**Background**
Sewage works, paper mills and slurry plants need to shut DN50 lines from a control room. Grit and fibre jam ordinary valves, and many sites are wet and unattended. We want a pneumatic knife gate valve, delivered complete with its air preparation, control valve and position signals.

**Goals**
- Shut off dirty water, slurry or pulp at up to 16 bar and 95 °C, flowing in one direction. Shell test at 24 bar; seat test to ISO 5208.
- Pass a 45 mm ball when open.
- Shut against 16 bar on 6 bar of air, with at least 10% of thrust in hand.
- Stroke time adjustable from 2 to 5 s, with a soft landing at both ends.
- Shut when the control signal is lost. If the air fails, stay open or shut, as it was.
- Report both end positions.
- Let a weeping gate seal be tightened in the line, and worn seals be renewed.

**Constraints**
- Fits between EN 1092 PN16 DN50 flanges: 165 mm outside, raised face 102 mm, four M16 on a 125 mm circle. Length 43 mm, to EN 558 series 20.
- Plant air up to 8 bar; control signal 230 V AC; position inputs 24 V DC; electrics IP65.
- Each hose end of the air preparation takes a 50 N downward pull.
- At most 600 mm high, 130 mm to either side of the pipe's axis, and 12 kg.
- 800 a year, at a works cost of 320 euro or less, accessories included.
- We machine, assemble and pressure-test. Regular suppliers offer plastic and rubber moulding, forging, sheet metal work, iron and light-alloy casting, welding, plating, powder coating, and standard pneumatic and electrical parts.

**Design reasoning**

**What the gate has to overcome**

I start with the force on the gate, because it sizes nearly everything. A seat lip of 56.5 mm mean diameter at 16 bar gives 1.6 × π/4 × 56.5² = 4.0 kN, pushing the gate downstream. While it shuts, the line also pushes on the gate's end: 74 × 6 mm at 1.6 N/mm² is 0.7 kN. To that I add 0.5 kN of drag from whatever backs the gate, 0.3 kN from the seat lip and 0.65 kN from the packing. These three are estimates to be tested. The total is 2.15 kN.

On 6 bar a 63 mm cylinder pushes 1.9 kN, which cannot shut the valve. An 80 mm cylinder pushes 3.0 kN, or about 2.7 kN after its own seals. A 100 mm one also works, but it loads the whole frame with more than half as much again and costs more. I take 80 mm. On 8 bar it gives 4.0 kN, and that is the load for the frame.

A spring return would also shut the valve when air fails. It would have to keep 2.15 kN at the shut end, and rise to no more than the 2.7 kN with which the cylinder lifts. That is 0.55 kN over 65 mm of travel, so the spring would be precompressed by about 250 mm. There is no room for that under 600 mm, and the brief lets the gate stay where it is. The cylinder is double-acting.

**Sealing without crushing the rubber**

If the rubber lip alone carried the gate, 4.0 kN on a ring 2.5 mm wide would be 9 N/mm², and the lip would be crushed. If the gate slid on the iron at a friction of about 0.3, the drag would be 1.2 kN in place of 0.5, and the total of 2.85 kN would beat the cylinder. So a carbon-filled PTFE ring lies round an EPDM seat and backs the gate. EPDM suits hot water. From the line the ring sees at most 5.4 N/mm², and the lip is squeezed by only 0.9 mm.

The seat's heel sits in an undercut groove. A thin stainless sleeve, pressed in from upstream, spreads it there. The sleeve stops 0.6 mm short of the seated gate, so it carries none of the gate's load. Its 50 mm bore is the narrowest point of the way through.

The gate is 304 plate, 6 mm thick. As a disc resting on the ring's 61.6 mm inner edge it sees 1.24 × 1.6 × (30.8/6)² = 52 N/mm². At 3 mm it would be at about 209, the yield of 304. Its downstream edge has a 30° chamfer, 1.5 mm deep, that rides over the rubber. The upstream bevel is 45° and lands on two wedges in the body. They move the gate the last 0.4 mm onto the ring and also stop it, which gives a seat load even at low line pressure. At 45° they can turn the full thrust into up to 4.0 kN more on the ring's lower edge. Even over the ring's whole lower half (369 mm²) that is 11 N/mm², at which carbon-filled PTFE creeps, and more so when hot. So the thrust has to be limited, or the gate given a metal stop, before the creep is tested. Between and beside the wedges a 45° ramp lets solids escape up into the inlet bore. A plain pocket there would pack with grit and hold the gate off.

**A body 43 mm long**

The body is one ductile iron sand casting with cored passages. Milling it from solid wastes most of the block, and a split body needs a joint and bolts where the flange bolts already are. Casting asks for draft, fillets and machining stock. The seat grooves and wedges are cut from upstream in one set-up, so they stay true to each other. Epoxy powder covers the outside.

The lower M16 holes are tapped through. The upper ones would break into the gate slot, so they are blind, with 8 mm of thread. They take studs, with nuts at 40 N m on a rubber gasket. That is 40/(0.2 × 0.016) = 12.5 kN each, against 3.3 kN each from 16 bar over the raised face.

Where the gate leaves the body, two rows of PTFE braid and an EPDM cord wrap its rounded edges. A cast iron gland presses on them through two M8 studs. There is 4 mm left under the gland for tightening.

**From the gate up to the cylinder**

A cast frame in one piece would need a large core and awkward machining. Two laser-cut steel plates, 6.35 mm thick, do the job for less, and one of them carries the sensors. They start 86 mm above the pipe's axis, just clear of the 82.5 mm flange radius. A ductile iron yoke joins them at the top, and a 12.7 mm steel adapter plate carries the cylinder. At each end four M8 bolts at 20 N m clamp with 12.5 kN each. At a friction of 0.15 they hold 7.5 kN against 4.0 kN.

The rod is chromed C45, 25 mm, with a fork over the gate. An 8 mm clevis pin joins them: 4.0 kN over two sections is 40 N/mm². The fork's slot is 7 mm wide, so the gate can float to its seat. The pin's steel head passes 1 mm in front of an M8 inductive sensor at each end of travel, so no separate target is needed.

The head is 14 mm wide, so a sensor level with it at the end would switch about 7 mm early. The gate's flat face reaches only 4.9 mm past the lip (34.4 against 29.5 mm radius), so 2 mm of the lip could lie bare while the valve reads as shut. Each sensor therefore sits in an upright slot and can move up to 7 mm outward along the stroke. At the works air drives the gate to its end and is vented, and the packing holds the gate there. The sensor is slid inward until it switches, then 1 mm more, and clamped. If it already switches at the slot's outer end, its gap is opened a little.

The cylinder has aluminium caps, a drawn and honed aluminium barrel and four M8 tie rods. Die-cast caps would be cheaper each, but 800 a year do not pay for the tools, so the cost aim sends me to square bar, turned and milled. Spears on the piston enter lip seals near each end, and trapped air leaves past an adjustable needle over roughly the last 5 to 7 mm. The piston would meet the lower cap 2 mm after the gate meets its wedges, so the wedges always stop it.

I buy the filter-regulator and lubricator, a 5/2 solenoid valve with spring return, its plug, both sensors, fittings, 6 mm tube, seals and fasteners. The installer fits the air hose on site. The two tubes we fit at the works, connected so that the valve's spring position shuts the gate, because swapped tubes would open it. With air on and the coil dead, each valve has to shut before it leaves. The tubes are soft, and the model leaves them out. The solenoid valve screws to the head cap, and the air unit hangs on a bent steel bracket opposite.

**Order of assembly**

The slide ring goes down the gate slot, the seat is folded in through the inlet, and the sleeve is pressed in after it. Gate, packing and gland follow. The cylinder is built aside, together with yoke and adapter plate. The plain plate goes on the body, the fork is lowered over the gate, and the yoke is bolted to that plate. The pin enters from the open side, and then the sensor plate closes it. Air parts and wiring follow. Then the sensors are set, and the guards go on last.

**Check against the brief**

- Flanges and length: length met, at 43 mm; four M16 on 125 mm fit, but whether the short threads in the blind upper holes will do is not settled (see below).
- 16 bar seat and 24 bar shell: to be tested. The valve seals in one direction only.
- 95 °C: suits the wetted materials, save the slide ring under thrust; the temperatures of the cylinder and the lower sensor (such sensors usually stand 70 °C) are to be tested.
- 45 mm ball: met. The sleeve is 50 mm, and the open gate clears the 55 mm inlet by 0.5 mm.
- Thrust in hand: to be tested, since the drag is an estimate; it gives 25% (2.7 against 2.15 kN).
- Stroke time and soft landing: to be tested. Exhaust throttles and needles set them.
- Signal lost: met by the solenoid's spring, as long as there is air and nobody swaps the two tubes later. Swapped, they open the gate, so both are fitted and tried at the works.
- Air lost: to be tested. Shut, about 1.45 kN of drag faces the line's 0.7 kN. Open, the line holds the gate up. Part-way at 16 bar it may creep open. Open without line pressure, 1.3 bar of air beats the packing's 0.65 kN; if the solenoid valve's spool springs back above that, the last air shuts the gate, and a lock valve has to be added.
- 230 V AC and 24 V DC: met, by a 230 V AC coil and 24 V DC sensors.
- End signals: met, with each sensor set in its slot to switch in the last 1 mm. A gate jammed there still covers the lip with 3.9 mm to spare (4.9 less 1). A new sensor has to be set again.
- Plant air at 8 bar: the barrel sees 0.8 × 40/3 = 11 N/mm² and the air unit is rated for 10 bar; the solenoid valve has to be ordered for 8 bar, and the slide ring relieved as above, then tested under full thrust.
- IP65: met by the plug, once it is screwed down on its cable; the coil and sensors have to be ordered to IP65.
- Resealing: met. The gland has 4 mm to go, packing comes out from above once the guards are off, and the seat through the inlet with the gate out and the sleeve pushed out from the outlet side.
- Hose pull: the bracket sees under 80 N/mm², and S235 yields at 235; the plastic ring nut and the fittings are to be tested.
- Size and mass: met, at 540 mm high, or about 556 mm over the tubes (528, a 25 mm bend and half a tube), 116 mm to the side (the gauge) and about 10.4 kg, where 600, 130 and 12 are allowed.
- Works cost: not costed; quotes and our own hours have to be summed against the 320 euro before release.

Two weak spots stay open. The upper studs have only half a diameter of thread, so they need the soft gasket and the torque limit; the buyer still has to say whether his lines allow both. The coil's cable leaves toward the solenoid valve's outlets and has to turn away at once, so the plug's hood must be turned half round on its insert.

I do not accept a third: the fork comes within 3 mm of the gland, and without a guard it could crush a hand. So a guard of 1.5 mm steel sheet closes each open side between the plates, held by two M6 screws. The rising gate reaches 37 mm from the middle and the plates only 27.5 mm, so the guard bows out to 40 mm round the gate's edge, and a bent tongue roofs the bow. It ends 2 mm above the gland, or 6 mm once the gland's last 4 mm are used, and the gland nuts stay free outside it. The plant must still vent the air before work.

design.py (build123d, millimetres) builds the pieces and their assembly, and ends with product, the parts list, where each made piece names the folder of its shop programs. Its other words: bodies: what moves as one, the first standing still; joins: how the copies of a body hold; joints: a tree, each at 0 in the pose drawn; holds_by: the pair that keeps a setting, or hand, or load; stops: copies that meet at the end of a range; order: each copy with the way it comes from, and how far; show: about six seconds of the product at work; stands: false if it is held, hung or bolted down; mounted: what a wall, door or bench holds; yearly: how many are made in a year; spec: the ratings, loads, sizes and flows of such a product; harnesses: wires and cables with their ends, holds and runs, cut to length. Part 1 of 2:

FILE: design.py
"""Pneumatic knife gate valve, DN50 PN16, lug type, drawn shut. Water flows toward -x; heights count from the pipe's axis."""
import math

from build123d import *


# Body. Pipe faces to EN 1092 PN16 DN50, length to EN 558 series 20
BORE, FACE_TO_FACE, RAISED_D, BOLT_CIRCLE = 55, 43, 102, 125
FACE_X = FACE_TO_FACE / 2
RIM_D, WAIST_D, LUG_R, LUG_X, LUG_GAP = 107, 92, 17, 19.5, 14
LUG = BOLT_CIRCLE / 2 * math.sin(math.radians(45))
LUG_THREAD, LUG_HOLE = 8, 11  # the upper M16 holes end beside the gate slot; they take studs, with nuts at 40 N m on a rubber gasket
RINGS, RING_DEPTH = (37.5, 43.5), 0.6  # V grooves that grip the flange gasket
CHEST_X, NECK_W, BOX_X, BOX_W, BOX_Z = 10, 59, 15.5, 100, 70
DECK_L, DECK_W, DECK_Z, DECK_T, EAR_R, EAR_Z = 140, 37, 98, 7, 9, 84
PAD_X, PAD_Z, PAD_THREAD, PAD_HOLE = 28, (86, 105), 14, 16
STUD_Y, STUD_L, STUD_TOP = 60, 55, 135
SLOT_W, SLOT_T, SLOT_TOP = 77, 9, 71  # cored gate slot
RELIEF_W, RELIEF_X, RELIEF_TOP = 56, 6, 66  # room for solids upstream of the gate
OUTLET_D, RETAINER_SEAT, RETAINER_LEAD = 52, (54, -18), 0.4  # diameter, floor: the line presses retainer, seat and slide ring onto the body's own shoulders
HEEL_GROOVE, SLIDE_SEAT = (66, -11, -8), (73, -6.4)  # diameter, floor, top
SUMP_R, SUMP_SPAN, RAMP_X = 40.5, 50, 14  # a 45 degree ramp, this many degrees to each side, flushes the room under the gate
WEDGE_Y, WEDGE_W = 11, 8  # two 45 degree wedges stand in it
ARROW_Z, ARROW_L, ARROW_W, ARROW_H = 77, 20, 9, 1.5  # flow arrow on the far end of the packing box
DRAFT, EDGE_R, BLEND = 1.5, 1.5, 2
AXIS_Z = LUG + LUG_R

# Gate, seat, packing, gland
GATE_W, GATE_T, GATE_TOP, SHOULDER_R, PIN_Z, PIN_HOLE, STROKE = 74, 6, 147, 20, 136, 8.2, 65
LAND, BEVEL_SPAN = 2, 72  # the bevel runs this many degrees to each side, and ends below the packing when open
EASE, EASE_ANGLE = 1.5, 30  # chamfer on which the gate rides over the seat's lip
BEVELS = ((GATE_W / 2 + LAND, 0, 45), (GATE_W / 2 + (GATE_T - EASE) / math.tan(math.radians(EASE_ANGLE)), GATE_T, -EASE_ANGLE))  # radius of the foot, its height, slope
WEDGE_X = GATE_W / 2 + LAND - GATE_T / 2 - SUMP_R  # where the cone of bevel and wedges meets the sump's floor
RETAINER_BORE, RETAINER_TOP, PRESS = 50, -4, 0.06
LIP_W, HEEL_T, BEAD, HEEL_SQUEEZE = 2.5, 2.5, (61, -5, -4), 0.9  # seat section; its bead holds the slide ring down
SLIDE_D, SQUEEZE, SHIFT = 72, 0.5, 0.4  # the gate passes the lip at SQUEEZE; wedges and line press it SHIFT further, onto the slide ring
SLIDE_X, LIP_D = -GATE_T / 2 - SHIFT, RETAINER_SEAT[0] + 2 * LIP_W
THROAT = (GATE_W + 1, GATE_T + 1)  # milled slots in body and gland, which follow the gate's round edges and shut the packing in
BRAID, BRAID_H, CORD_H, BOX_FLOOR = 6, 5.3, 6.5, 76  # heights of the rows as the gland squeezes them
POCKET = (GATE_W + 2 * BRAID, GATE_T + 2 * BRAID)
SPIGOT = (POCKET[0] - 0.6, POCKET[1] - 0.6)
GLAND_Z, GLAND_T, GLAND_L, GLAND_W, GLAND_END = 109, 12.5, 134, 30, 22
SPIGOT_H = GLAND_Z - BOX_FLOOR - 2 * BRAID_H - CORD_H
M8, M8_FINE, M8_CLEAR = (8, 1.25), (8, 1), 9  # threads as diameter, pitch

# Support plates, yoke, adapter plate
PLATE_W, PLATE_T, PLATE_Z, PLATE_R, BOLT_Y, BOLT_Z = 55, 6.35, (86, 222.5), 3, 19.5, (97, 211)
PLATE_X = PAD_X + PLATE_T
SENSOR_PLAY, SENSOR_OUT = 7, 5  # the slots let the sensors move this far outward along the stroke; they are drawn this far out, and set at the works
SENSOR_Z, SENSOR_HOLE, SENSOR_X, SENSOR_L, TAIL_L = (PIN_Z - SENSOR_OUT, PIN_Z + STROKE + SENSOR_OUT), 8.5, 16.6, 51, 6  # sensor M8 x 1, set 1 off the clevis pin's head
SENSOR_SLOTS = (PIN_Z - SENSOR_PLAY / 2, PIN_Z + STROKE + SENSOR_PLAY / 2)
GUARD_T, GUARD_R, GUARD_Z, GUARD_Y, BOW_X = 1.52, 1.5, (102, 218), (29.5, 40), 8  # sheet, bend, ends, insides of flat and bow, half the bow's width
GUARD_NOTCH = (16.5, GLAND_Z + GLAND_T + 2)  # half width and top of the way for the gland
GUARD_SCREW_Y, GUARD_SCREWS, GUARD_EAR = 20, (150, 180), (13, 142, 188)  # M6, tapped in the plates; the ear's edge, from, to
YOKE_Z, YOKE_H, YOKE_W, YOKE_NECK_D = 204, 53, 54, 66
LEG_H, LEG_X, LEG_Y, BASE_H = 12, 16, 11.5, 19
LOBE_CIRCLE, LOBE_R, LOBE_H, LOBE_SLOPE = 76, 9.5, 19, 25
ADAPTER_Z, ADAPTER_W, ADAPTER_T, ADAPTER_R, ADAPTER_HOLE, SINK_D = YOKE_Z + YOKE_H, 100, 12.7, 3, 45, 18.4
REGISTER_D, REGISTER_H, YOKE_CORE = 44, 13, 38  # the register centres the rod cap's nose

# Cylinder. Cap depths count from the face on which the barrel seats
CYLINDER_D, BARREL_D, BARREL_L, LEAD_IN = 80, 86, 110, (1.2, 2.5)
CAP_W, CAP_T, CAP_R, TIE_PITCH = 94, 28, 3, 73
BARREL_Z = ADAPTER_Z + ADAPTER_T + CAP_T
HEAD_Z = BARREL_Z + BARREL_L
CAP_SPIGOT_D, CAP_SPIGOT_H, DISH_D, DISH = CYLINDER_D - 0.1, 9, 70, 1.5
CAP_GROOVE = (76.8, 3, 5.65)  # root diameter, from, to: O-ring 76 x 2
SPEAR_D, SPEAR_L, GALLERY_D, GALLERY, HEAD_GALLERY = 36, 15, 37, 20, 23  # the head cap's takes the piston nut
CUSHION_GROOVE = (44, -0.5, 5.5)
BUSH_D, BUSH_L, NOSE_D, NOSE_END, ROD_HOLE = 28, 20, REGISTER_D - 0.1, 51, 25.6
SEAL_GROOVE, WIPER_D = (33, -48, -42), 29
G38, G14, G18 = (16.66, 1.337), (13.16, 1.337), (9.73, 0.907)  # ISO 228 pipe threads: diameter, pitch
PORT_RING, VALVE_RING = (17, 21, 1.5), (10, 13.5, 1)  # DIN 7603 rings under the fittings: bore, outside, thickness
PORT_Y, PORT_Z, PORT_THREAD, PORT_DRILL, PORT_PASSAGE = -8, CAP_T / 2, 12.5, (15, 15), (8, 36)
NEEDLE_Y, NEEDLE_Z, BLEED_X, BLEED_D = 16, 8, 24.5, 2.5
NEEDLE_THREAD, NEEDLE_DRILL, NEEDLE_BORE, NEEDLE_PASSAGE = 10.5, (7, 12.5), (6, 26), (4, 42)  # diameter, depth
NEEDLE_SUNK, NEEDLE_HEAD, NEEDLE_GROOVE, NEEDLE_SLOT = 3, 5.5, (3.6, -15.5, -13.5), (1.2, 1.5)
NEEDLE_MOUTH, NEEDLE_LEAD = (8, 2.5), 0.85  # plain mouth, and the length of the O-ring's 30 degree lead-in
CLIP_GROOVE, CLIP_T = (8.4, -1.7, -0.8), 0.8  # a DIN 472 circlip stops the needle while its O-ring still seals
TIE_D, TIE_Z, TIE_L, TIE_THREADS, TIE_TAPPED = 7.14, 236, 193, (54, 16), 16  # 9/32 inch bar, the blank for rolled M8
SLEEVE_D, SLEEVE_L, SLEEVE_KEY, SLEEVE_SOCKET, SLEEVE_CHAMFER, SLEEVE_SEAT = 13, 17, 8, 5.5, 0.5, (14, 17.5)
PISTON_D, PISTON_BORE, SPARE = 79.4, 16, 2  # the wedge stops the gate SPARE short of the rod cap
PISTON_T = BARREL_L - 2 * CAP_SPIGOT_H - STROKE - SPARE
PISTON_L = PISTON_T + 2 * SPEAR_L
PISTON_Z = BARREL_Z + CAP_SPIGOT_H + SPARE - SPEAR_L
PISTON_GROOVE, STRIP_GROOVE = (71.2, SPEAR_L + 3.5, SPEAR_L + 10), (77, SPEAR_L + 13.5, SPEAR_L + 21.7)
HUB_RECESS = (19.2, 2.7)  # O-ring 16 x 2
ROD_SIZE, ROD_Z, FORK_L, FORK_GAP, FORK_FLATS = 25, 124.5, 24, GATE_T + 1, 22  # the gate floats on its pin toward the seat
PIN_L, PIN_END, WASHER_T = 30, 3.5, 1.6  # clevis pin ISO 2341 B
ROD_D, STEM_D, STEM_SIZE, STEM_THREAD = ROD_SIZE - 0.06, PISTON_BORE - 0.04, (14, 1.5), 15
ROD_SHOULDER = PISTON_Z - ROD_Z
STEM_END = ROD_SHOULDER + PISTON_L
ROD_L = STEM_END + STEM_THREAD
ROD_RELIEF = (11.7, STEM_END - 3.15, STEM_END)

# Air service unit, its bracket, solenoid valve. Shipped with open ports: the installer couples plant air to the filter,
# and runs an 8 mm hose from the lubricator to the valve. The works fits two soft 6 mm tubes from there to the cylinder, which are not drawn
UNIT_X, UNIT_Y, UNIT_Z, OILER_X, DOME_X, OUTLET_X, INLET_X = -18, -76, 402.5, 40, 46, 57, -20
UNIT_SHOULDER, UNIT_NECK_D, KNOB_Z, BOWL_Z, GAUGE_D, GAUGE_FACE = 16.5, 26, 28, -21, 35, 40
GAUGE_T, DOME_Z, DOME_H, KNOB_D = 21, 13.5, 10.5, 24  # the ring nut's thread passes over the knob
BOWL_THREAD, ELEMENT_L, SPINDLE_L, STEM_L = 4, 12, 10, 7
ELEMENT_Z, BAFFLE_H = BOWL_Z - BOWL_THREAD - ELEMENT_L, 6
NECK, BRACKET_EYE = (UNIT_NECK_D, 1.5), UNIT_NECK_D + 0.6
BRACKET_T, BRACKET_W, BRACKET_H, BRACKET_ROOT, BRACKET_NOSE, BRACKET_R, BRACKET_CORNER = 2.66, 46, 16.5, 10, 17, 2.5, 3
BRACKET_Z = UNIT_Z + UNIT_SHOULDER
BRACKET_REACH = -UNIT_Y - CAP_W / 2
BRACKET_SCREWS, BRACKET_SCREW_Z, BRACKET_HOLE = (-4, 16), 10.5, 6.6  # from the regulator's axis and shoulder
VALVE_X, VALVE_Z, VALVE_L, VALVE_W, VALVE_H = 7, 439, 44, 18, 27
VALVE_Y = (CAP_W + VALVE_W) / 2
OUTLETS, EXHAUSTS, VALVE_SCREWS, VALVE_SCREW_Z = (-8, 8), (-15, 15), (-7.5, 7.5), -10
BRACKET_TAP, VALVE_TAP = (6, 12.5, 5, 15), (3, 8.5, 2.5, 10.5)  # thread, its depth, drill, its depth

# Coil socket and plug: DIN 43650 industrial form C, 9.4 mm, two poles and earth. Heights count from the coil's top face
COIL_X, COIL_RISE = -31, 2  # from the valve body's end and axis
COIL_TOP = COIL_RISE + VALVE_H / 2
SOCKET = (VALVE_X - VALVE_L / 2 + COIL_X, VALVE_Y, VALVE_Z + COIL_TOP)
BLADE, BLADE_R, POLES = (0.5, 2.8, 6), 9.4 / 2, {"1": -90, "2": 90, "PE": 180}
PLUG_L, PLUG_W, PLUG_H, PLUG_R, PLUG_WALL = 22, 17, 24, 2, 1.2
GASKET_T, GASKET_SQUEEZE = 1.5, 0.3
PLUG_FOOT = GASKET_T - GASKET_SQUEEZE
TERMINAL, TERMINAL_TOP, WIRE_HOLE, CLAMP_D, CLAMP_Z = (2.4, 3.4), 10, (1.6, 3.5), 2.5, 8  # 2.5 of creepage between the terminals
M3, PLUG_SCREW_L, SOCKET_THREAD, POST_D = (3, 0.5), 25, 6, 4.8  # the insert's post keeps the cores off the screw
SCREW_SEAT, SCREW_WELL, SCREW_HOLE, PLUG_WASHER = 21, 7.4, 3.2, (3.2, 7, 0.5)
ENTRY_Z, ENTRY_D, ENTRY_L, ENTRY_NUT, ENTRY_END = 17, 11, 4, (12, 5), 16  # cable gland, its nut as flats, from; lengths count from the plug's side
ENTRY_THREAD, ENTRY_NECK, ENTRY_BORE, ENTRY_SEAL = (10, 1), 12.5, 6.2, (8, 8, 14)  # the seal as diameter, from, to

# Wiring. The sensors' own 2 m leads hang free; their first stretch is drawn, as free length and points (x, drop)
LEAD_D, SENSOR_AMPS, BOOT_L = 3, 0.1, 4
LEAD_X = SENSOR_X + SENSOR_L + TAIL_L + BOOT_L
SHUT_LEAD = (128, [(89, 6), (97, 21), (108, 46), (122, 54), (126, 65), (122, 80), (113, 106)])
OPEN_LEAD = (196, [(88, 4.5), (92, 16), (92.5, 40), (110, 72), (120, 101), (132, 110), (150, 110), (175, 112), (183, 121), (181, 134)])
# The installer brings the coil's cable from the plant's relay and 1 A fuse; it is drawn from the gland's mouth to the terminals
COIL_CABLE_D, COIL_AMPS = 5.1, 0.015
COIL_CORES = [("L", "1", "brown", COIL_AMPS, 16, [(3, -4, 17)]),  # net, pole, colour, amps, free length, points in the plug
              ("N", "2", "blue", COIL_AMPS, 16, [(3, 4, 17)]),
              ("PE", "PE", "green-yellow", 0, 23, [(1, 4, 18.5), (-3.5, 2.5, 17)])]

UP, DOWN = (Align.CENTER, Align.CENTER, Align.MIN), (Align.CENTER, Align.CENTER, Align.MAX)
FRONT, BACK, UNDER = Plane.YZ, Plane((0, 0, 0), (0, -1, 0), (-1, 0, 0)), Plane((0, 0, 0), (1, 0, 0), (0, 0, -1))
NEAR, FAR = Plane.XZ, Plane((0, 0, 0), (-1, 0, 0), (0, 1, 0))
SIDES = (1, -1)
TIES = [(x * TIE_PITCH / 2, y * TIE_PITCH / 2) for x, y in ((1, 1), (-1, 1), (-1, -1), (1, -1))]
LOBES = [(x * LOBE_CIRCLE / 2, y * LOBE_CIRCLE / 2) for x, y in ((1, 0), (0, 1), (-1, 0), (0, -1))]
CONTACTS = [Rot(0, 0, angle) * Pos(BLADE_R, 0) for angle in POLES.values()]
ENTRY = Pos(PLUG_L / 2, 0, ENTRY_Z) * FRONT.location

# Turned outlines as (radius, z)
BODY_INSIDE = [(OUTLET_D / 2, -FACE_X), (OUTLET_D / 2, RETAINER_SEAT[1]), (RETAINER_SEAT[0] / 2, RETAINER_SEAT[1]), (RETAINER_SEAT[0] / 2, HEEL_GROOVE[1]),
               (LIP_D / 2, HEEL_GROOVE[1]), (LIP_D / 2, 0), (BORE / 2, 0), (BORE / 2, FACE_X)]
RETAINER_R = (RETAINER_SEAT[0] + PRESS) / 2
RETAINER_OUTLINE = [(RETAINER_R - RETAINER_LEAD, RETAINER_SEAT[1]), (RETAINER_R, RETAINER_SEAT[1] + 3 * RETAINER_LEAD), (RETAINER_R, RETAINER_TOP)]
SLIDE_OUTLINE = [(SLIDE_D / 2, SLIDE_SEAT[1]), (SLIDE_D / 2, SLIDE_X - 0.4), (SLIDE_D / 2 - 0.4, SLIDE_X)]
SLIDE_INSIDE = [(BEAD[0] / 2 + 0.3, SLIDE_X), (BEAD[0] / 2 + 0.3, BEAD[1]), (LIP_D / 2, BEAD[1]), (LIP_D / 2, SLIDE_SEAT[1] - 1)]
SPEAR_OUTLINE = [(SPEAR_D / 2 - 1, 0), (SPEAR_D / 2 - 0.02, 3), (SPEAR_D / 2 - 0.02, SPEAR_L), (PISTON_D / 2 - 0.5, SPEAR_L), (PISTON_D / 2, SPEAR_L + 0.5)]
HUB_INSIDE = [(HUB_RECESS[0] / 2, 0), (HUB_RECESS[0] / 2, HUB_RECESS[1]), (PISTON_BORE / 2 + 0.4, HUB_RECESS[1]), (PISTON_BORE / 2, HUB_RECESS[1] + 0.7)]
CAP_OUTLINE = [(CAP_SPIGOT_D / 2, 0), (CAP_SPIGOT_D / 2, CAP_SPIGOT_H - 1.5), (CAP_SPIGOT_D / 2 - 0.6, CAP_SPIGOT_H)]
CAP_INSIDE = [(DISH_D / 2, CAP_SPIGOT_H), (DISH_D / 2, CAP_SPIGOT_H - DISH), (GALLERY_D / 2, CAP_SPIGOT_H - DISH), (GALLERY_D / 2, -GALLERY)]
NOSE_OUTLINE = [(NOSE_D / 2 - 1, -NOSE_END), (NOSE_D / 2, 1 - NOSE_END), (NOSE_D / 2, -CAP_T)]
NOSE_INSIDE = [(BUSH_D / 2 + 0.4, -GALLERY), (BUSH_D / 2, -GALLERY - 1), (BUSH_D / 2, -GALLERY - BUSH_L), (ROD_HOLE / 2, -GALLERY - BUSH_L), (ROD_HOLE / 2, -NOSE_END)]
STEM_OUTLINE = [(ROD_D / 2, ROD_SHOULDER - 3), (ROD_D / 2 - 1, ROD_SHOULDER), (STEM_D / 2, ROD_SHOULDER), (STEM_D / 2, ROD_RELIEF[1] - 2),
                (STEM_SIZE[0] / 2, ROD_RELIEF[1]), (STEM_SIZE[0] / 2, ROD_L - 1.2), (STEM_SIZE[0] / 2 - 1.2, ROD_L)]
NEEDLE_OUTLINE = [(4, 0), (4, 0.6 - NEEDLE_HEAD), (3.4, -NEEDLE_HEAD), (2.95, -NEEDLE_HEAD), (2.95, -17.5), (2.3, -17.5), (2.3, -20.5), (1, -25)]


def turned(outline, bore=0, grooves=()):
    """A solid of revolution about z, closed at the bore, less outside grooves (root diameter, from, to)."""
    with BuildPart() as solid:
        with BuildSketch(Plane.XZ):
            with BuildLine():
                Polyline((bore / 2, outline[0][1]), *outline, (bore / 2, outline[-1][1]), close=True)
            make_face()
            for root, low, high in grooves:
                with Locations((root / 2, low)):
                    Rectangle(20, high - low, align=Align.MIN, mode=Mode.SUBTRACT)
        revolve(axis=Axis.Z)
    return solid.part


def disc(d, low, high):
    return Solid.make_cylinder(d / 2, high - low, Plane.XY.offset(low))


def drilled(*steps):
    """Stepped hole (diameter, depth) down from the current places."""
    for d, depth in steps:
        Cylinder(d / 2, depth, align=DOWN, mode=Mode.SUBTRACT)


def on(plane, x, y, z):
    return Pos(x, y, z) * plane.location


def drafted(outline, half, draft=DRAFT):
    """A cast block that narrows to both sides of the parting, z = 0."""
    with BuildPart() as block:
        extrude(outline.face(), half, (0, 0, 1), taper=draft)
        mirror(about=Plane.XY)
    return block.part


def band(width, low, high, corner=3):
    with BuildSketch() as outline, Locations((0, (low + high) / 2)):
        RectangleRounded(width, high - low, corner)
    return outline.sketch


def body_casting(stock=0):
    """Like gate and seat, the body lies with the pipe along z and the gate's travel along y."""
    with BuildPart() as flange:
        with BuildSketch(Plane.XY.offset(LUG_GAP / 2)) as rim:
            Circle(RIM_D / 2)
            for angle in (45, 135):
                SlotCenterToCenter(BOLT_CIRCLE, 2 * LUG_R, rotation=angle)
            fillet(rim.vertices().filter_by(lambda v: abs(math.hypot(v.X, v.Y) - RIM_D / 2) < 0.01), 6)
        extrude(amount=LUG_X - LUG_GAP / 2, taper=DRAFT)
        fillet(flange.faces().filter_by(Axis.Z).edges(), EDGE_R)
        with BuildSketch(Plane.XY.offset(LUG_X)):
            Circle(RAISED_D / 2 + 0.1)
        extrude(amount=FACE_X + stock - LUG_X, taper=3)
    with BuildPart() as deck:
        for length, width, low, high in ((DECK_L, DECK_W, DECK_Z - DECK_T, DECK_Z), (2 * (STUD_Y + EAR_R), 2 * EAR_R, EAR_Z, DECK_Z - 1)):
            with BuildSketch(Plane.XZ.offset(-high)):
                SlotOverall(length, width)
            add(extrude(amount=high - low, mode=Mode.PRIVATE) & drafted(band(length + 10, low, high, 1), width / 2 + 1))
    with BuildSketch() as chest:
        Circle(WAIST_D / 2)
        Rectangle(WAIST_D, BOX_Z + 5, align=(Align.CENTER, Align.MIN))
    with BuildSketch() as box:
        Rectangle(NECK_W, BOX_Z, align=(Align.CENTER, Align.MIN))
        with Locations((0, BOX_Z)):
            Rectangle(BOX_W, DECK_Z - BOX_Z - 2, align=(Align.CENTER, Align.MIN))
        fillet(box.vertices(), 3)
    with BuildPart() as casting:
        add(drafted(box.sketch, BOX_X))
        fillet(casting.faces().filter_by(Axis.Z).edges(), BLEND)
        for feature, radius in (([flange.part, flange.part.mirror(Plane.XY)], BLEND), (drafted(chest.sketch, CHEST_X), 1.2), (deck.part, BLEND),
                                (drafted(band(PLATE_W, *PAD_Z), PAD_X + stock), BLEND)):
            add(feature)
            fillet(casting.edges(Select.NEW), radius)
        with BuildSketch(Plane.YZ.offset(BOX_W / 2 - 1)), Locations((ARROW_Z, 0)):
            half = [(ARROW_W / 2, 0), (ARROW_W / 5, 0.5), (ARROW_W / 6, ARROW_L / 2)]
            Polygon((0, -ARROW_L / 2), *half, *[(-u, v) for u, v in reversed(half)], align=None)
        add(extrude(amount=ARROW_H + 2, mode=Mode.PRIVATE) & drafted(band(BOX_W + 2 * ARROW_H, BOX_Z, DECK_Z, 1), BOX_X))
    return casting.part


def cone(x):
    """The sump's room, which narrows upstream at 45 degrees from x."""
    return turned([(SUMP_R + SLOT_T, x - SLOT_T), (BORE / 2 - 3, x + SUMP_R - BORE / 2 + 3)]) & disc(2 * SUMP_R, -SLOT_T / 2, FACE_X)


def gate_slot(stock=0):
    with BuildPart() as wedges:
        with Locations(*[(s * WEDGE_Y, -BORE / 2) for s in SIDES]):
            Box(WEDGE_W, SUMP_R, FACE_TO_FACE)
        add(cone(WEDGE_X - stock), mode=Mode.SUBTRACT)
    with BuildPart() as slot:
        add(cone(RAMP_X + BORE / 2 - SUMP_R))
        with BuildSketch():
            Polygon((0, 0), *[(-s * WAIST_D * math.tan(math.radians(SUMP_SPAN)), -WAIST_D) for s in SIDES], align=None)
        extrude(amount=FACE_X, both=True, mode=Mode.INTERSECT)
        with BuildSketch(Plane.XZ):
            SlotOverall(SLOT_W, SLOT_T)
        extrude(amount=-SLOT_TOP)
        with BuildSketch(Plane.XZ):
            SlotOverall(SLOT_W, SLOT_T)
            split(bisect_by=Plane.YZ, keep=Keep.BOTTOM)
        revolve(axis=Axis.Z, revolution_arc=180)
        add(wedges.part, mode=Mode.SUBTRACT)
        extrude(band(RELIEF_W, 0, RELIEF_TOP), RELIEF_X, taper=DRAFT)
    return slot.part


def make_body():
    with BuildPart() as body:
        add(body_casting())
        add([gate_slot(), turned(BODY_INSIDE), disc(*HEEL_GROOVE), disc(*SLIDE_SEAT, SLIDE_X)], mode=Mode.SUBTRACT)
        for size, floor in ((POCKET, BOX_FLOOR), (THROAT, SLOT_TOP)):
            with BuildSketch(Plane.XZ.offset(-floor)):
                SlotOverall(*size)
            extrude(amount=floor - PAD_Z[1], mode=Mode.SUBTRACT)
        with BuildSketch(Plane.XZ), Locations(*[(r, s * FACE_X) for r in RINGS for s in SIDES]):
            RegularPolygon(RING_DEPTH, 4)
        revolve(axis=Axis.Z, mode=Mode.SUBTRACT)
        faces = (Plane.XY, Plane.XY.rotated((0, 180, 0)))
        with Locations(*[face.offset(LUG_X) for face in faces]):
            with Locations((-LUG, LUG), (LUG, LUG)):
                drilled((16, LUG_THREAD), (14, LUG_HOLE))
            with Locations((-LUG, -LUG), (LUG, -LUG)):
                drilled((16, LUG_X))
        with Locations(*[face.offset(PAD_X) for face in faces]), Locations((-BOLT_Y, BOLT_Z[0]), (BOLT_Y, BOLT_Z[0])):
            drilled((8, PAD_THREAD), (6.8, PAD_HOLE))
        with Locations(*[on(FAR, s * STUD_Y, DECK_Z, 0) for s in SIDES]):
            drilled((8, DECK_Z - EAR_Z))
    return body.part


def bevel_edge(r):
    """Corners of the bevel's foot: tangent, arc of radius r, tangent."""
    a = math.radians(BEVEL_SPAN)
    x, y = r * math.sin(a), -r * math.cos(a)
    far = (x + 2 * GATE_TOP * math.cos(a), y + 2 * GATE_TOP * math.sin(a))
    return (-far[0], far[1]), (-x, y), (x, y), far


def make_gate():
    with BuildPart() as gate:
        with BuildSketch() as blade:
            Circle(GATE_W / 2)
            Rectangle(GATE_W, GATE_TOP, align=(Align.CENTER, Align.MIN))
            fillet(blade.vertices().group_by(Axis.Y)[-1], SHOULDER_R)
            with Locations((0, PIN_Z)):
                Circle(PIN_HOLE / 2, mode=Mode.SUBTRACT)
        extrude(amount=GATE_T)
        with BuildSketch(Plane.XZ), Locations((0, GATE_T / 2)):
            SlotOverall(GATE_W, GATE_T)  # round edges, which the packing can wrap
        extrude(amount=GATE_TOP + 1, both=True, mode=Mode.INTERSECT)
        for foot, z, slope in BEVELS:
            a, b, c, d = bevel_edge(foot)
            with BuildSketch(Plane.XY.offset(z)):
                with BuildLine():
                    Polyline(c, d, a, b)
                    RadiusArc(b, c, -foot)
                make_face()
            extrude(amount=GATE_T + 1, dir=(0, 0, math.copysign(1, slope)), taper=90 - abs(slope), mode=Mode.INTERSECT)
    return gate.part


def make_seat():  # drawn free, its lip into the gate and its heel into the body
    r, (groove, floor, _) = RETAINER_R, HEEL_GROOVE
    with BuildPart() as seat:
        with BuildSketch(Plane.XZ) as section:
            for d, low, high in ((groove + 2 * HEEL_SQUEEZE, floor, floor + HEEL_T), (LIP_D, floor, SQUEEZE - GATE_T / 2), BEAD):
                with Locations((r, low)):
                    Rectangle(d / 2 - r, high - low, align=Align.MIN)
            fillet(section.vertices().group_by(Axis.X)[-1] + section.vertices().group_by(Axis.Y)[-1], 1.1)
        revolve(axis=Axis.Z)
    return seat.part


def make_seat_retainer():  # it spreads the seat's heel into the groove
    return turned(RETAINER_OUTLINE, RETAINER_BORE)


def make_slide_ring():
    with BuildPart() as ring:
        add(turned(SLIDE_OUTLINE))
        add(turned(SLIDE_INSIDE), mode=Mode.SUBTRACT)
    return ring.part


def make_packing(height, swell=0, edge=0.5):
    with BuildPart() as row:
        with BuildSketch():
            SlotOverall(POCKET[0] + 2 * swell, POCKET[1] + 2 * swell, rotation=90)
            SlotOverall(GATE_W - 2 * swell, GATE_T - 2 * swell, rotation=90, mode=Mode.SUBTRACT)
        extrude(amount=height)
        chamfer(row.faces().filter_by(Axis.Z).edges(), edge)
    return row.part


def gland_casting(stock=0):
    with BuildPart() as casting:
        with BuildSketch() as plan:
            half = [(GLAND_END / 2, -GLAND_L / 2), (GLAND_W / 2, -GATE_W / 2), (GLAND_W / 2, GATE_W / 2), (GLAND_END / 2, GLAND_L / 2)]
            Polygon(*half, *[(-x, -y) for x, y in half], align=None)
            fillet(plan.vertices(), 5)
        extrude(amount=GLAND_T + stock, taper=2)
    return casting.part


def make_gland():
    with BuildPart() as gland:
        add(gland_casting())
        with BuildSketch():
            SlotOverall(*SPIGOT, rotation=90)
        extrude(amount=-SPIGOT_H)
        with BuildSketch():
            SlotOverall(*THROAT, rotation=90)
            with Locations((0, STUD_Y + 10), (0, -STUD_Y - 10)):
                SlotCenterToCenter(20, M8_CLEAR, rotation=90)
        extrude(amount=SPIGOT_H, both=True, mode=Mode.SUBTRACT)
    return gland.part


def make_support_plate(sensors=()):
    with BuildPart() as plate:
        with BuildSketch():
            RectangleRounded(PLATE_W, PLATE_Z[1] - PLATE_Z[0], PLATE_R, align=(Align.CENTER, Align.MIN))
            with Locations(*[(s * BOLT_Y, z - PLATE_Z[0]) for s in SIDES for z in BOLT_Z]):
                Circle(M8_CLEAR / 2, mode=Mode.SUBTRACT)
            with Locations(*[(GUARD_SCREW_Y, z - PLATE_Z[0]) for z in GUARD_SCREWS]):
                Circle(3, mode=Mode.SUBTRACT)
            for z in sensors:
                with Locations((0, z - PLATE_Z[0])):
                    SlotCenterToCenter(SENSOR_PLAY, SENSOR_HOLE, rotation=90, mode=Mode.SUBTRACT)
        extrude(amount=PLATE_T)
    return plate.part


def make_sensor_plate():
    return make_support_plate(SENSOR_SLOTS)


def make_guard():
    """Its ear lies on one plate's outer face; its tongue roofs the bow round the gate's edge."""
    t, r, b, (low, high), (flat, bow) = GUARD_T, GUARD_R, BOW_X, GUARD_Z, GUARD_Y
    ear, ear_low, ear_high = GUARD_EAR
    with BuildPart() as guard:
        with BuildSketch(Plane.XY.offset(low)) as section:
            Polygon((-PLATE_X, flat), (-b, flat), (-b, bow), (b, bow), (b, flat), (PLATE_X, flat), (PLATE_X, ear),
                    (PLATE_X + t, ear), (PLATE_X + t, flat + t), (b + t, flat + t), (b + t, bow + t), (-b - t, bow + t), (-b - t, flat + t), (-PLATE_X, flat + t), align=None)
            for radius, corners in ((r, [(-b, bow), (b, bow), (PLATE_X, flat), (b + t, flat + t), (-b - t, flat + t)]),
                                    (r + t, [(-b - t, bow + t), (b + t, bow + t), (PLATE_X + t, flat + t), (-b, flat), (b, flat)])):
                fillet([section.vertices().sort_by_distance((x, y, 0))[0] for x, y in corners], radius)
        extrude(amount=high - low)
        for x, width, start, end in ((-GUARD_NOTCH[0], 2 * GUARD_NOTCH[0], low, GUARD_NOTCH[1]), (-b - t - r, 2 * (b + t + r), high - t - r, high),
                                     (PLATE_X - r, 10, low, ear_low), (PLATE_X - r, 10, ear_high, high)):
            with Locations((x, 0, start)):
                Box(width, 100, end - start, align=(Align.MIN, Align.CENTER, Align.MIN), mode=Mode.SUBTRACT)
        with BuildSketch(Plane.YZ) as tongue:
            Polygon((bow, high - 10), (bow + t, high - 10), (bow + t, high), (flat, high), (flat, high - t), (bow, high - t), align=None)
            fillet(tongue.vertices().sort_by_distance((bow, high - t, 0))[0], r)
            fillet(tongue.vertices().sort_by_distance((bow + t, high, 0))[0], r + t)
        extrude(amount=b - 2, both=True)
        with Locations(*[on(FRONT, PLATE_X + t, GUARD_SCREW_Y, z) for z in GUARD_SCREWS]):
            drilled((BRACKET_HOLE, t))
    return guard.part


def yoke_casting(stock=0):
    """Parted at y = 0."""
    r, foot = YOKE_NECK_D / 2, YOKE_H - LOBE_H
    with BuildPart() as lobes:
        with BuildSketch(Plane.XY.offset(foot)) as plan:
            Circle(r)
            with PolarLocations(LOBE_CIRCLE / 2, 4):
                Circle(LOBE_R)
            fillet(plan.vertices().filter_by(lambda v: abs(math.hypot(v.X, v.Y) - r) < 0.01), 12)
        extrude(amount=LOBE_H + stock)
        add(turned([(r, foot), (2 * r, foot + r * math.tan(math.radians(LOBE_SLOPE))), (2 * r, YOKE_H + stock)]), mode=Mode.INTERSECT)
    with BuildSketch() as arch:
        Rectangle(2 * (PAD_X + stock), BASE_H, align=(Align.CENTER, Align.MIN))
        Rectangle(2 * LEG_X, LEG_H, align=(Align.CENTER, Align.MIN), mode=Mode.SUBTRACT)
        fillet(arch.vertices().filter_by(lambda v: abs(v.X) < PAD_X), 2)
    with BuildPart() as casting:
        with Locations(Plane.XZ):
            add(drafted(arch.sketch, YOKE_W / 2, 1))
        add([turned([(YOKE_W / 2 - 2, BASE_H - 3), (r, BASE_H - 0.6), (r, foot)]), lobes.part])
    return casting.part


def make_yoke():
    with BuildPart() as yoke:
        add(yoke_casting(1))
        split(bisect_by=Plane.XY.offset(YOKE_H), keep=Keep.BOTTOM)
        with Locations((PAD_X + 5, 0), (-PAD_X - 5, 0)):
            Box(10, 2 * YOKE_W, BASE_H, align=UP, mode=Mode.SUBTRACT)
        Box(3 * PAD_X, 2 * LEG_Y, LEG_H, align=UP, mode=Mode.SUBTRACT)  # room for the upper sensor
        with Locations((0, 0, YOKE_H)):
            drilled((REGISTER_D, REGISTER_H), (YOKE_CORE, YOKE_H))
        with Locations(*[(x, y, YOKE_H) for x, y in LOBES]):
            drilled((8, LOBE_H + 1))
        with Locations(*[on(FRONT, PAD_X, s * BOLT_Y, BOLT_Z[1] - YOKE_Z) for s in SIDES]):
            drilled((8, 2 * PAD_X))
    return yoke.part


def make_adapter_plate():
    with BuildPart() as plate:
        with BuildSketch():
            RectangleRounded(ADAPTER_W, ADAPTER_W, ADAPTER_R)
        extrude(amount=ADAPTER_T)
        fillet(plate.faces().filter_by(Axis.Z).edges(), EDGE_R)
        Hole(ADAPTER_HOLE / 2)
        with Locations(*TIES):
            Hole(M8_CLEAR / 2)
        with Locations(*[(x, y, ADAPTER_T) for x, y in LOBES]):
            CounterSinkHole(M8_CLEAR / 2, SINK_D / 2, counter_sink_angle=90)
    return plate.part


def end_cap():
    """What both caps share, spigot up: port, cushion seal groove and the needle's bypass."""
    lead_in = turned([(NEEDLE_DRILL[0] / 2, -NEEDLE_DRILL[1]), (NEEDLE_BORE[0] / 2, -NEEDLE_DRILL[1] - NEEDLE_LEAD)])
    with BuildPart() as cap:
        with BuildSketch():
            RectangleRounded(CAP_W, CAP_W, CAP_R)
        extrude(amount=-CAP_T)
        add(turned(CAP_OUTLINE, 0, [CAP_GROOVE]))
        add([turned(CAP_INSIDE), disc(*CUSHION_GROOVE)], mode=Mode.SUBTRACT)
        with Locations(on(FRONT, CAP_W / 2, PORT_Y, -PORT_Z)):
            drilled((G38[0], PORT_THREAD), PORT_DRILL, PORT_PASSAGE)
        with Locations(on(FRONT, CAP_W / 2, NEEDLE_Y, -NEEDLE_Z)):
            drilled((8, NEEDLE_THREAD), NEEDLE_DRILL, NEEDLE_BORE, NEEDLE_PASSAGE)
            add([disc(*CLIP_GROOVE), lead_in], mode=Mode.SUBTRACT)
        with Locations((BLEED_X, NEEDLE_Y, CAP_SPIGOT_H)):
            drilled((BLEED_D, CAP_SPIGOT_H + NEEDLE_Z))
    return cap.part


def make_rod_cap():
    with BuildPart() as cap:
        add([end_cap(), turned(NOSE_OUTLINE)])
        add([turned(NOSE_INSIDE), disc(*SEAL_GROOVE), disc(WIPER_D, -NOSE_END, SEAL_GROOVE[1])], mode=Mode.SUBTRACT)
        with Locations(*TIES):
            drilled((8.5, CAP_T - TIE_TAPPED), (8, CAP_T))
    return cap.part


def make_head_cap():
    with BuildPart() as cap:
        add(end_cap().mirror(Plane.XY))
        add(disc(GALLERY_D, 0, HEAD_GALLERY), mode=Mode.SUBTRACT)
        with Locations(*[(x, y, CAP_T) for x, y in TIES]):
            drilled((8.5, CAP_T), SLEEVE_SEAT)
        with Locations(*[on(NEAR, UNIT_X + x, -CAP_W / 2, BRACKET_Z + BRACKET_SCREW_Z - HEAD_Z) for x in BRACKET_SCREWS]):
            drilled(BRACKET_TAP[:2], BRACKET_TAP[2:])
        with Locations(*[on(FAR, VALVE_X + x, CAP_W / 2, VALVE_Z + VALVE_SCREW_Z - HEAD_Z) for x in VALVE_SCREWS]):
            drilled(VALVE_TAP[:2], VALVE_TAP[2:])
    return cap.part


def make_barrel():
    r, (wide, long) = CYLINDER_D / 2, LEAD_IN
    with BuildPart() as barrel:
        Cylinder(BARREL_D / 2, BARREL_L, align=UP)
        add(turned([(r + wide, 0), (r, long), (r, BARREL_L - long), (r + wide, BARREL_L)]), mode=Mode.SUBTRACT)
    return barrel.part


def make_piston():
    with BuildPart() as piston:
        add(turned(SPEAR_OUTLINE + [(r, PISTON_L - z) for r, z in reversed(SPEAR_OUTLINE)], PISTON_BORE, [PISTON_GROOVE, STRIP_GROOVE]))
        add(turned(HUB_INSIDE), mode=Mode.SUBTRACT)
    return piston.part


def make_piston_rod():
    with BuildPart() as rod:
        add(turned([(ROD_D / 2 - 1, 0), (ROD_D / 2, 1), *STEM_OUTLINE], 0, [ROD_RELIEF]))
        with Locations((0, 0), *[(s * (FORK_FLATS + FORK_GAP) / 2, 0) for s in SIDES]):
            Box(FORK_GAP, 2 * ROD_D, FORK_L, align=UP, mode=Mode.SUBTRACT)  # the fork's slot and flats
        with Locations(on(FRONT, 0, 0, PIN_Z - ROD_Z)):
            Hole(PIN_HOLE / 2)
    return rod.part


def make_tie_rod():
    low, high = TIE_THREADS[0], TIE_L - TIE_THREADS[1]
    return turned([(3.4, 0), (4, 0.6), (4, low), (TIE_D / 2, low), (TIE_D / 2, high), (4, high), (4, TIE_L - 0.6), (3.4, TIE_L)])


def make_sleeve_nut():
    with BuildPart() as nut:
        Cylinder(SLEEVE_D / 2, SLEEVE_L, align=UP)
        chamfer(nut.edges().filter_by(GeomType.CIRCLE), SLEEVE_CHAMFER)
        Hole(4)
        with BuildSketch(Plane.XY.offset(SLEEVE_L)):
            RegularPolygon(SLEEVE_KEY / 2 + 0.05, 6, major_radius=False)
        extrude(amount=-SLEEVE_SOCKET, mode=Mode.SUBTRACT)
    return nut.part


def make_cushion_needle():
    with BuildPart() as needle:
        add(turned(NEEDLE_OUTLINE, 0, [NEEDLE_GROOVE]))
        Box(10, *NEEDLE_SLOT, align=DOWN, mode=Mode.SUBTRACT)
    return needle.part


def make_bracket():
    """Its back lies on y = 0 and its tongue on z = 0."""
    t, r, half = BRACKET_T, BRACKET_R, BRACKET_W / 2
    with BuildPart() as bracket:
        with BuildSketch(Plane.YZ) as angle:
            Polygon((0, 0), (0, BRACKET_H), (-t, BRACKET_H), (-t, t), (-60, t), (-60, 0), align=None)
            fillet(angle.vertices().sort_by_distance((-t, t, 0))[0], r)
            fillet(angle.vertices().sort_by_distance((0, 0, 0))[0], r + t)
        extrude(amount=half, both=True)
        fillet(bracket.edges().filter_by(Axis.Y).group_by(Axis.Z)[-1], BRACKET_CORNER)
        with BuildSketch():
            Polygon((-half, 0), (-half, -BRACKET_ROOT), (-BRACKET_NOSE, -BRACKET_REACH), (BRACKET_NOSE, -BRACKET_REACH), (half, -BRACKET_ROOT), (half, 0), align=None)
            with Locations((0, -BRACKET_REACH)):
                Circle(BRACKET_NOSE)
                Circle(BRACKET_EYE / 2, mode=Mode.SUBTRACT)
        extrude(amount=BRACKET_H, mode=Mode.INTERSECT)
        with Locations(*[on(FAR, x, 0, BRACKET_SCREW_Z) for x in BRACKET_SCREWS]):
            drilled((BRACKET_HOLE, t))
    return bracket.part


# Standard parts
def hexagon(af, low, high, bore=0):
    with BuildPart() as body:
        with BuildSketch(Plane.XY.offset(low)):
            RegularPolygon(af / 2, 6, major_radius=False)
        extrude(amount=high - low)
        bevel = 0.06 * af
        add(turned([(af / 2 - 0.05, low), (0.6 * af, low + bevel), (0.6 * af, high - bevel), (af / 2 - 0.05, high)], bore), mode=Mode.INTERSECT)
    return body.part


def shank(d, length):
    return turned([(d / 2, 0), (d / 2, 0.07 * d - length), (0.43 * d, -length)])


def make_bolt(length):
    with BuildPart() as bolt:
        add([hexagon(13, 0, 5.3), shank(8, length)])
    return bolt.part


def make_socket_screw(d, length, head, key):
    with BuildPart() as screw:
        add([turned(head), shank(d, length)])
        with BuildSketch(Plane.XY.offset(head[-1][1])):
            RegularPolygon(key / 2, 6, major_radius=False)
        extrude(amount=-0.4 * d, mode=Mode.SUBTRACT)
    return screw.part


def make_clevis_pin():
    with BuildPart() as pin:
        add(turned([(3.2, -PIN_L), (4, 2 - PIN_L), (4, 0), (7, 0), (7, 2), (6, 3)]))
        with Locations(on(NEAR, 0, 0, PIN_END - PIN_L)):
            Hole(1)
    return pin.part


def make_split_pin():
    """Along y, with its legs opened."""
    with BuildPart() as pin:
        with BuildLine():
            FilletPolyline((0, 4.6), (0, -5.3), (5, -8), radius=1.75)
        with BuildSketch(Plane.XZ.offset(-4.6)):
            Circle(0.9)
            split(bisect_by=Plane.YZ)
        sweep()
        mirror(about=Plane.YZ)
        with Locations((0, 6, -0.8)):
            add(make_ring(1.8, 3.6, 1.6))
    return pin.part


def make_circlip():
    r = CLIP_GROOVE[0] / 2
    with BuildPart() as clip:
        with BuildSketch():
            Circle(r)
            with Locations((0, -0.2)):
                Circle(r - 0.9, mode=Mode.SUBTRACT)
            with Locations((2.2, -2), (-2.2, -2)):
                Circle(1)
                Circle(0.5, mode=Mode.SUBTRACT)
            Rectangle(2.2, 2 * r, align=(Align.CENTER, Align.MAX), mode=Mode.SUBTRACT)
        extrude(amount=CLIP_T)
    return clip.part


def make_ring(bore, outside, height):
    return turned([(outside / 2, 0), (outside / 2, height)], bore)


def make_split_ring(bore, outside, height):
    with BuildPart() as ring:
        add(make_ring(bore, outside, height))
        Box(outside, 0.4, height, align=(Align.MIN, Align.CENTER, Align.MIN), mode=Mode.SUBTRACT)
    return ring.part


def make_large_washer():
    with BuildPart() as washer:
        add(make_ring(8.4, 24, 2))
        fillet(washer.edges().filter_by(GeomType.CIRCLE).group_by(Axis.Z)[-1].sort_by(SortBy.RADIUS)[-1], 0.4)
    return washer.part


def make_spring_washer():
    with BuildPart() as washer:
        add(make_ring(8.8, 14.8, 2))
        with Locations(Location((7.4, 0, 1), (30, 0, 0))):
            Box(7.4, 0.46, 8, mode=Mode.SUBTRACT)
    return washer.part


def make_o_ring(bore, cord):
    with BuildPart() as ring:
        Torus((bore + cord) / 2, cord / 2)
    return ring.part


def make_lip_seal(bore, outside, wiper=False):
    """Heel on z = 0, lips up."""  # the lips are drawn as fitted, without their preload
    a, b = bore / 2, outside / 2
    foot = [(a + 0.7, -1), (a, -2.2), (a, -2.8), (a + 1.8, -1), (a + 1.8, 0)] if wiper else [(a + 0.3, 0)]
    with BuildPart() as seal:
        with BuildSketch(Plane.XZ):
            with BuildLine():
                Polyline((b - 0.2, 0), (b, 4.1), (b - 0.5, 5), (b - 1.2, 5), ((a + b) / 2, 2.7), (a + 1.2, 5), (a + 0.5, 5), (a, 4.1), (a + 0.3, 1.5), *foot, close=True)
            make_face()
        revolve(axis=Axis.Z)
    return seal.part


def make_fitting(thread, length, af, hex_h, height):
    """Push-in fitting for 6 mm tube; its hexagon seats on z = 0."""
    with BuildPart() as fitting:
        add([hexagon(af, 0, hex_h), shank(thread[0], length), turned([(af / 2, 0), (af / 2, hex_h), (5.5, hex_h + 1), (5.5, height)])])
        with Locations((0, 0, height)):
            drilled((4.5, height + length), (6.1, 11), (8, 4))
        add(disc(9.2, height - 4, height - 2.5), mode=Mode.SUBTRACT)  # undercut for the collar's barb
    return fitting.part


def make_collar(height):
    return turned([(4, height - 4), (4.5, height - 2.6), (4, height - 2.6), (4, height + 1), (5.8, height + 1), (5.8, height + 2.6), (5.3, height + 3)], 6.1)


def make_silencer():
    with BuildPart() as silencer:
        add([hexagon(12, 0, 4), shank(G18[0], 6), turned([(5, 4), (5, 9), (2, 9), (2, 14), (4, 14), (4, 17)]), hexagon(8, 9, 11.5)])  # throttle screw and its lock nut
    return silencer.part


def make_nipple(thread, length, af):
    """Barbs for 8 mm hose."""
    barbs = [point for z in (12, 17, 22) for point in ((4.1, z), (4.9, z), (4.9, z + 1), (4.1, z + 3))]
    with BuildPart() as nipple:
        add([hexagon(af, 0, 6), shank(thread[0], length), turned([(4.1, 6), *barbs, (4.1, 26)])])
        Hole(3)
    return nipple.part


def make_supply_plug():
    with BuildPart() as plug:
        add([hexagon(14, 0, 6), shank(G14[0], 8), turned([(5, 6), (5, 12), (4, 13), (4, 15), (5, 16), (5, 19), (4.3, 19.5), (4.8, 21), (4.8, 25), (4, 26)])])
        Hole(3)
    return plug.part


def ribs(r, low, high, count, size):
    return [Rot(0, 0, 360 * k / count) * Pos(r, 0) * disc(size, low, high) for k in range(count)]


def make_unit_body():
    """Filter-regulator at the origin, lubricator at OILER_X; ports G1/4."""
    with BuildPart() as body:
        add(turned([(16.5, BOWL_Z), (16.5, -9), (15, -7), (15, 3), (16, 4), (16, UNIT_SHOULDER), (UNIT_NECK_D / 2, UNIT_SHOULDER), (UNIT_NECK_D / 2, KNOB_Z)]))
        add([disc(8, ELEMENT_Z - BAFFLE_H, KNOB_Z + SPINDLE_L), *[Pos(x, 0) * disc(NECK[0], BOWL_Z - BOWL_THREAD, BOWL_Z) for x in (0, OILER_X)]])
        add(ribs(15.5, 5, UNIT_SHOULDER - 1, 12, 3))
        with Locations((OILER_X, 0)):
            add([turned([(17, BOWL_Z), (17, -10), (11, -7.5)]), *ribs(16.6, BOWL_Z + 1, -11, 16, 2.4)])
            Box(20, 24, 17)
        with Locations((DOME_X, 0)):
            Cylinder(9.5, DOME_Z, align=UP)
        with BuildSketch(Plane.YZ.offset(INLET_X)):
            RectangleRounded(19, 16.5, 2)
        extrude(amount=OUTLET_X - INLET_X)
        with Locations((OILER_X / 2 - 1, 0), (OILER_X / 2 + 4, 0)):
            Box(3, 23, 17)  # flanges of the joint
        with Locations(NEAR):
            Cylinder(7, GAUGE_FACE - GAUGE_T, align=UP)
        with Locations(NEAR.offset(GAUGE_FACE - GAUGE_T), (DOME_X, 0, DOME_Z)):
            drilled((G18[0], STEM_L + 1))
        with Locations(FRONT.offset(OUTLET_X), BACK.offset(-INLET_X)):
            drilled((G14[0], 10))
    return body.part


def make_unit_knob():
    with BuildPart() as knob:
        add(turned([(11, KNOB_Z), (11, 32), (KNOB_D / 2, 34), (KNOB_D / 2, 48.5), (10.8, 50)]))
        add([*ribs(KNOB_D / 2 + 0.5, 31, 53, 12, 2.6), disc(8, KNOB_Z, KNOB_Z + SPINDLE_L + 3)], mode=Mode.SUBTRACT)
    return knob.part


def make_ring_nut():
    with BuildPart() as nut:
        add([hexagon(30, 0, 5.5, UNIT_NECK_D), make_ring(UNIT_NECK_D, 29, 7.5)])
    return nut.part


def make_unit_bowl(drained):
    with BuildPart() as bowl:
        Cylinder(15, 45, align=DOWN)
        fillet(bowl.edges().sort_by(Axis.Z)[0], 8)
        offset(amount=-2, openings=bowl.faces().sort_by(Axis.Z)[-1])
        add([turned([(16.3, 0), (16.3, -3)], 27), *ribs(15, -11, -2, 8, 2.6), disc(11, -52, -44)])
        if drained:
            Hole(1.5)
    return bowl.part


def make_gauge_case():
    with BuildPart() as case:
        Cylinder(GAUGE_D / 2, GAUGE_T, align=DOWN)
        fillet(case.edges().filter_by(GeomType.CIRCLE), 1.2)
        add(disc(G18[0], -GAUGE_T - STEM_L, -GAUGE_T))
        drilled((GAUGE_D - 4.5, 4))
    return case.part


def make_gauge_dial():
    with BuildPart() as dial:
        with BuildSketch(Plane.XY.offset(-4)):
            Circle(GAUGE_D / 2 - 2.25)
            with PolarLocations(12.5, 21, -45, 270, endpoint=True):
                Rectangle(2, 0.3, mode=Mode.SUBTRACT)
        extrude(amount=1.5)
        add(disc(1.5, -4, -1))
    return dial.part


def make_gauge_pointer():
    with BuildPart() as pointer:
        with BuildSketch(Plane.XY.offset(-2.5)):
            Circle(1.8)
            Polygon((-6, -1), (12, -0.2), (12, 0.2), (-6, 1), align=None, rotation=45)
            Circle(0.75, mode=Mode.SUBTRACT)
        extrude(amount=1)
    return pointer.part


def make_valve_body():
    """5/2 spool valve, ports G1/8: outlets above, supply and exhausts below."""
    with BuildPart() as body:
        Box(VALVE_L, VALVE_W, VALVE_H)
        fillet(body.edges().filter_by(Axis.X), 0.8)
        with Locations(*[(x, 0, VALVE_H / 2) for x in OUTLETS], *[on(UNDER, x, 0, -VALVE_H / 2) for x in (0, *EXHAUSTS)]):
            drilled((G18[0], 8))
        with Locations(*[on(NEAR, x, 0, VALVE_SCREW_Z) for x in VALVE_SCREWS]):
            Hole(1.65)
    return body.part


def make_valve_cover():
    with BuildPart() as cover:
        Box(5, VALVE_W, VALVE_H - 1, align=(Align.MIN, Align.CENTER, Align.CENTER))
        with Locations(on(FRONT, 5, -4.5, 9), on(FRONT, 5, 4.5, -9)):
            drilled((6, 2))  # screw recesses
    return cover.part


def make_valve_coil():
    with BuildPart() as coil:
        with Locations((-9.5, 0)):
            Box(19, VALVE_W, VALVE_H)  # pilot block
        with Locations((COIL_X, 0, COIL_RISE)):
            Box(22, VALVE_W, VALVE_H)
        chamfer(coil.edges().filter_by(Axis.X), 0.8)
        with Locations(on(BACK, -19, 0, 0)):
            Cylinder(6, 28, align=UP)  # core tube and its nut
        with Locations((-7, 0, VALVE_H / 2)):
            Cylinder(3, 2.5, align=UP)  # hand override
        with Locations((COIL_X, 0, COIL_TOP)):
            drilled((M3[0], SOCKET_THREAD))  # moulded-in nut for the plug's screw
    return coil.part


def make_valve_blade():
    with BuildPart() as blade:
        Box(*BLADE, align=UP)
        chamfer(blade.edges().filter_by(Axis.X).group_by(Axis.Z)[-1], 0.6)
    return blade.part


def plug_block(low, high, inset=0):
    with BuildPart() as block:
        with BuildSketch(Plane.XY.offset(low)):
            RectangleRounded(PLUG_L - 2 * inset, PLUG_W - 2 * inset, PLUG_R - inset)
        extrude(amount=high - low)
    return block.part


def make_valve_plug():
    """The hood, with the neck of its cable gland."""
    with BuildPart() as plug:
        add(plug_block(PLUG_FOOT, PLUG_H))
        add(plug_block(PLUG_FOOT, PLUG_H - PLUG_WALL, PLUG_WALL), mode=Mode.SUBTRACT)
        add(disc(SCREW_WELL + 2 * PLUG_WALL, SCREW_SEAT - PLUG_WALL, PLUG_H))
        add([disc(SCREW_WELL, SCREW_SEAT, PLUG_H), disc(SCREW_HOLE, 0, PLUG_H)], mode=Mode.SUBTRACT)
        with Locations(ENTRY):
            add([disc(ENTRY_D, 0, ENTRY_L), disc(ENTRY_THREAD[0], 0, ENTRY_NECK)])
            add([disc(ENTRY_BORE, -PLUG_WALL, ENTRY_NECK), disc(*ENTRY_SEAL)], mode=Mode.SUBTRACT)
    return plug.part


def make_plug_insert():
    with BuildPart() as insert:
        add([plug_block(PLUG_FOOT, TERMINAL_TOP, PLUG_WALL), disc(POST_D, TERMINAL_TOP, SCREW_SEAT - PLUG_WALL)])
        Hole(SCREW_HOLE / 2)
        with Locations(*CONTACTS):
            Box(*TERMINAL, TERMINAL_TOP, align=UP, mode=Mode.SUBTRACT)
            with Locations(on(BACK, 0, 0, CLAMP_Z)):
                drilled((CLAMP_D + 0.3, PLUG_L))  # way for the screwdriver
    return insert.part


def make_plug_terminal():  # blade contact below, wire clamp above
    with BuildPart() as terminal:
        with Locations((0, 0, PLUG_FOOT)):
            Box(*TERMINAL, TERMINAL_TOP - PLUG_FOOT, align=UP)
        Box(*BLADE[:2], BLADE[2] + 0.2, align=UP, mode=Mode.SUBTRACT)
        with Locations((0, 0, TERMINAL_TOP)):
            drilled(WIRE_HOLE)
        with Locations(on(FRONT, TERMINAL[0] / 2 + 1, 0, CLAMP_Z)):
            Cylinder(CLAMP_D / 2, 1, align=DOWN)  # head of the clamp screw
            Box(CLAMP_D, 0.5, 0.6, align=DOWN, mode=Mode.SUBTRACT)
    return terminal.part

def make_plug_gasket():  # drawn free, into the plug
    with BuildPart() as gasket:
        add(plug_block(0, GASKET_T))
        Hole(SCREW_HOLE / 2)
        with Locations(*CONTACTS):
            Box(*BLADE, align=UP, mode=Mode.SUBTRACT)
    return gasket.part


def make_plug_seal():  # as the nut squeezes it onto the cable
    d, start, end = ENTRY_SEAL
    return turned([(d / 2, start), (d / 2, end)], COIL_CABLE_D - 0.2)


def make_plug_nut():
    with BuildPart() as nut:
        add(hexagon(*ENTRY_NUT, ENTRY_END, ENTRY_BORE))
        add(disc(ENTRY_THREAD[0], ENTRY_NUT[1], ENTRY_SEAL[2]), mode=Mode.SUBTRACT)
    return nut.part
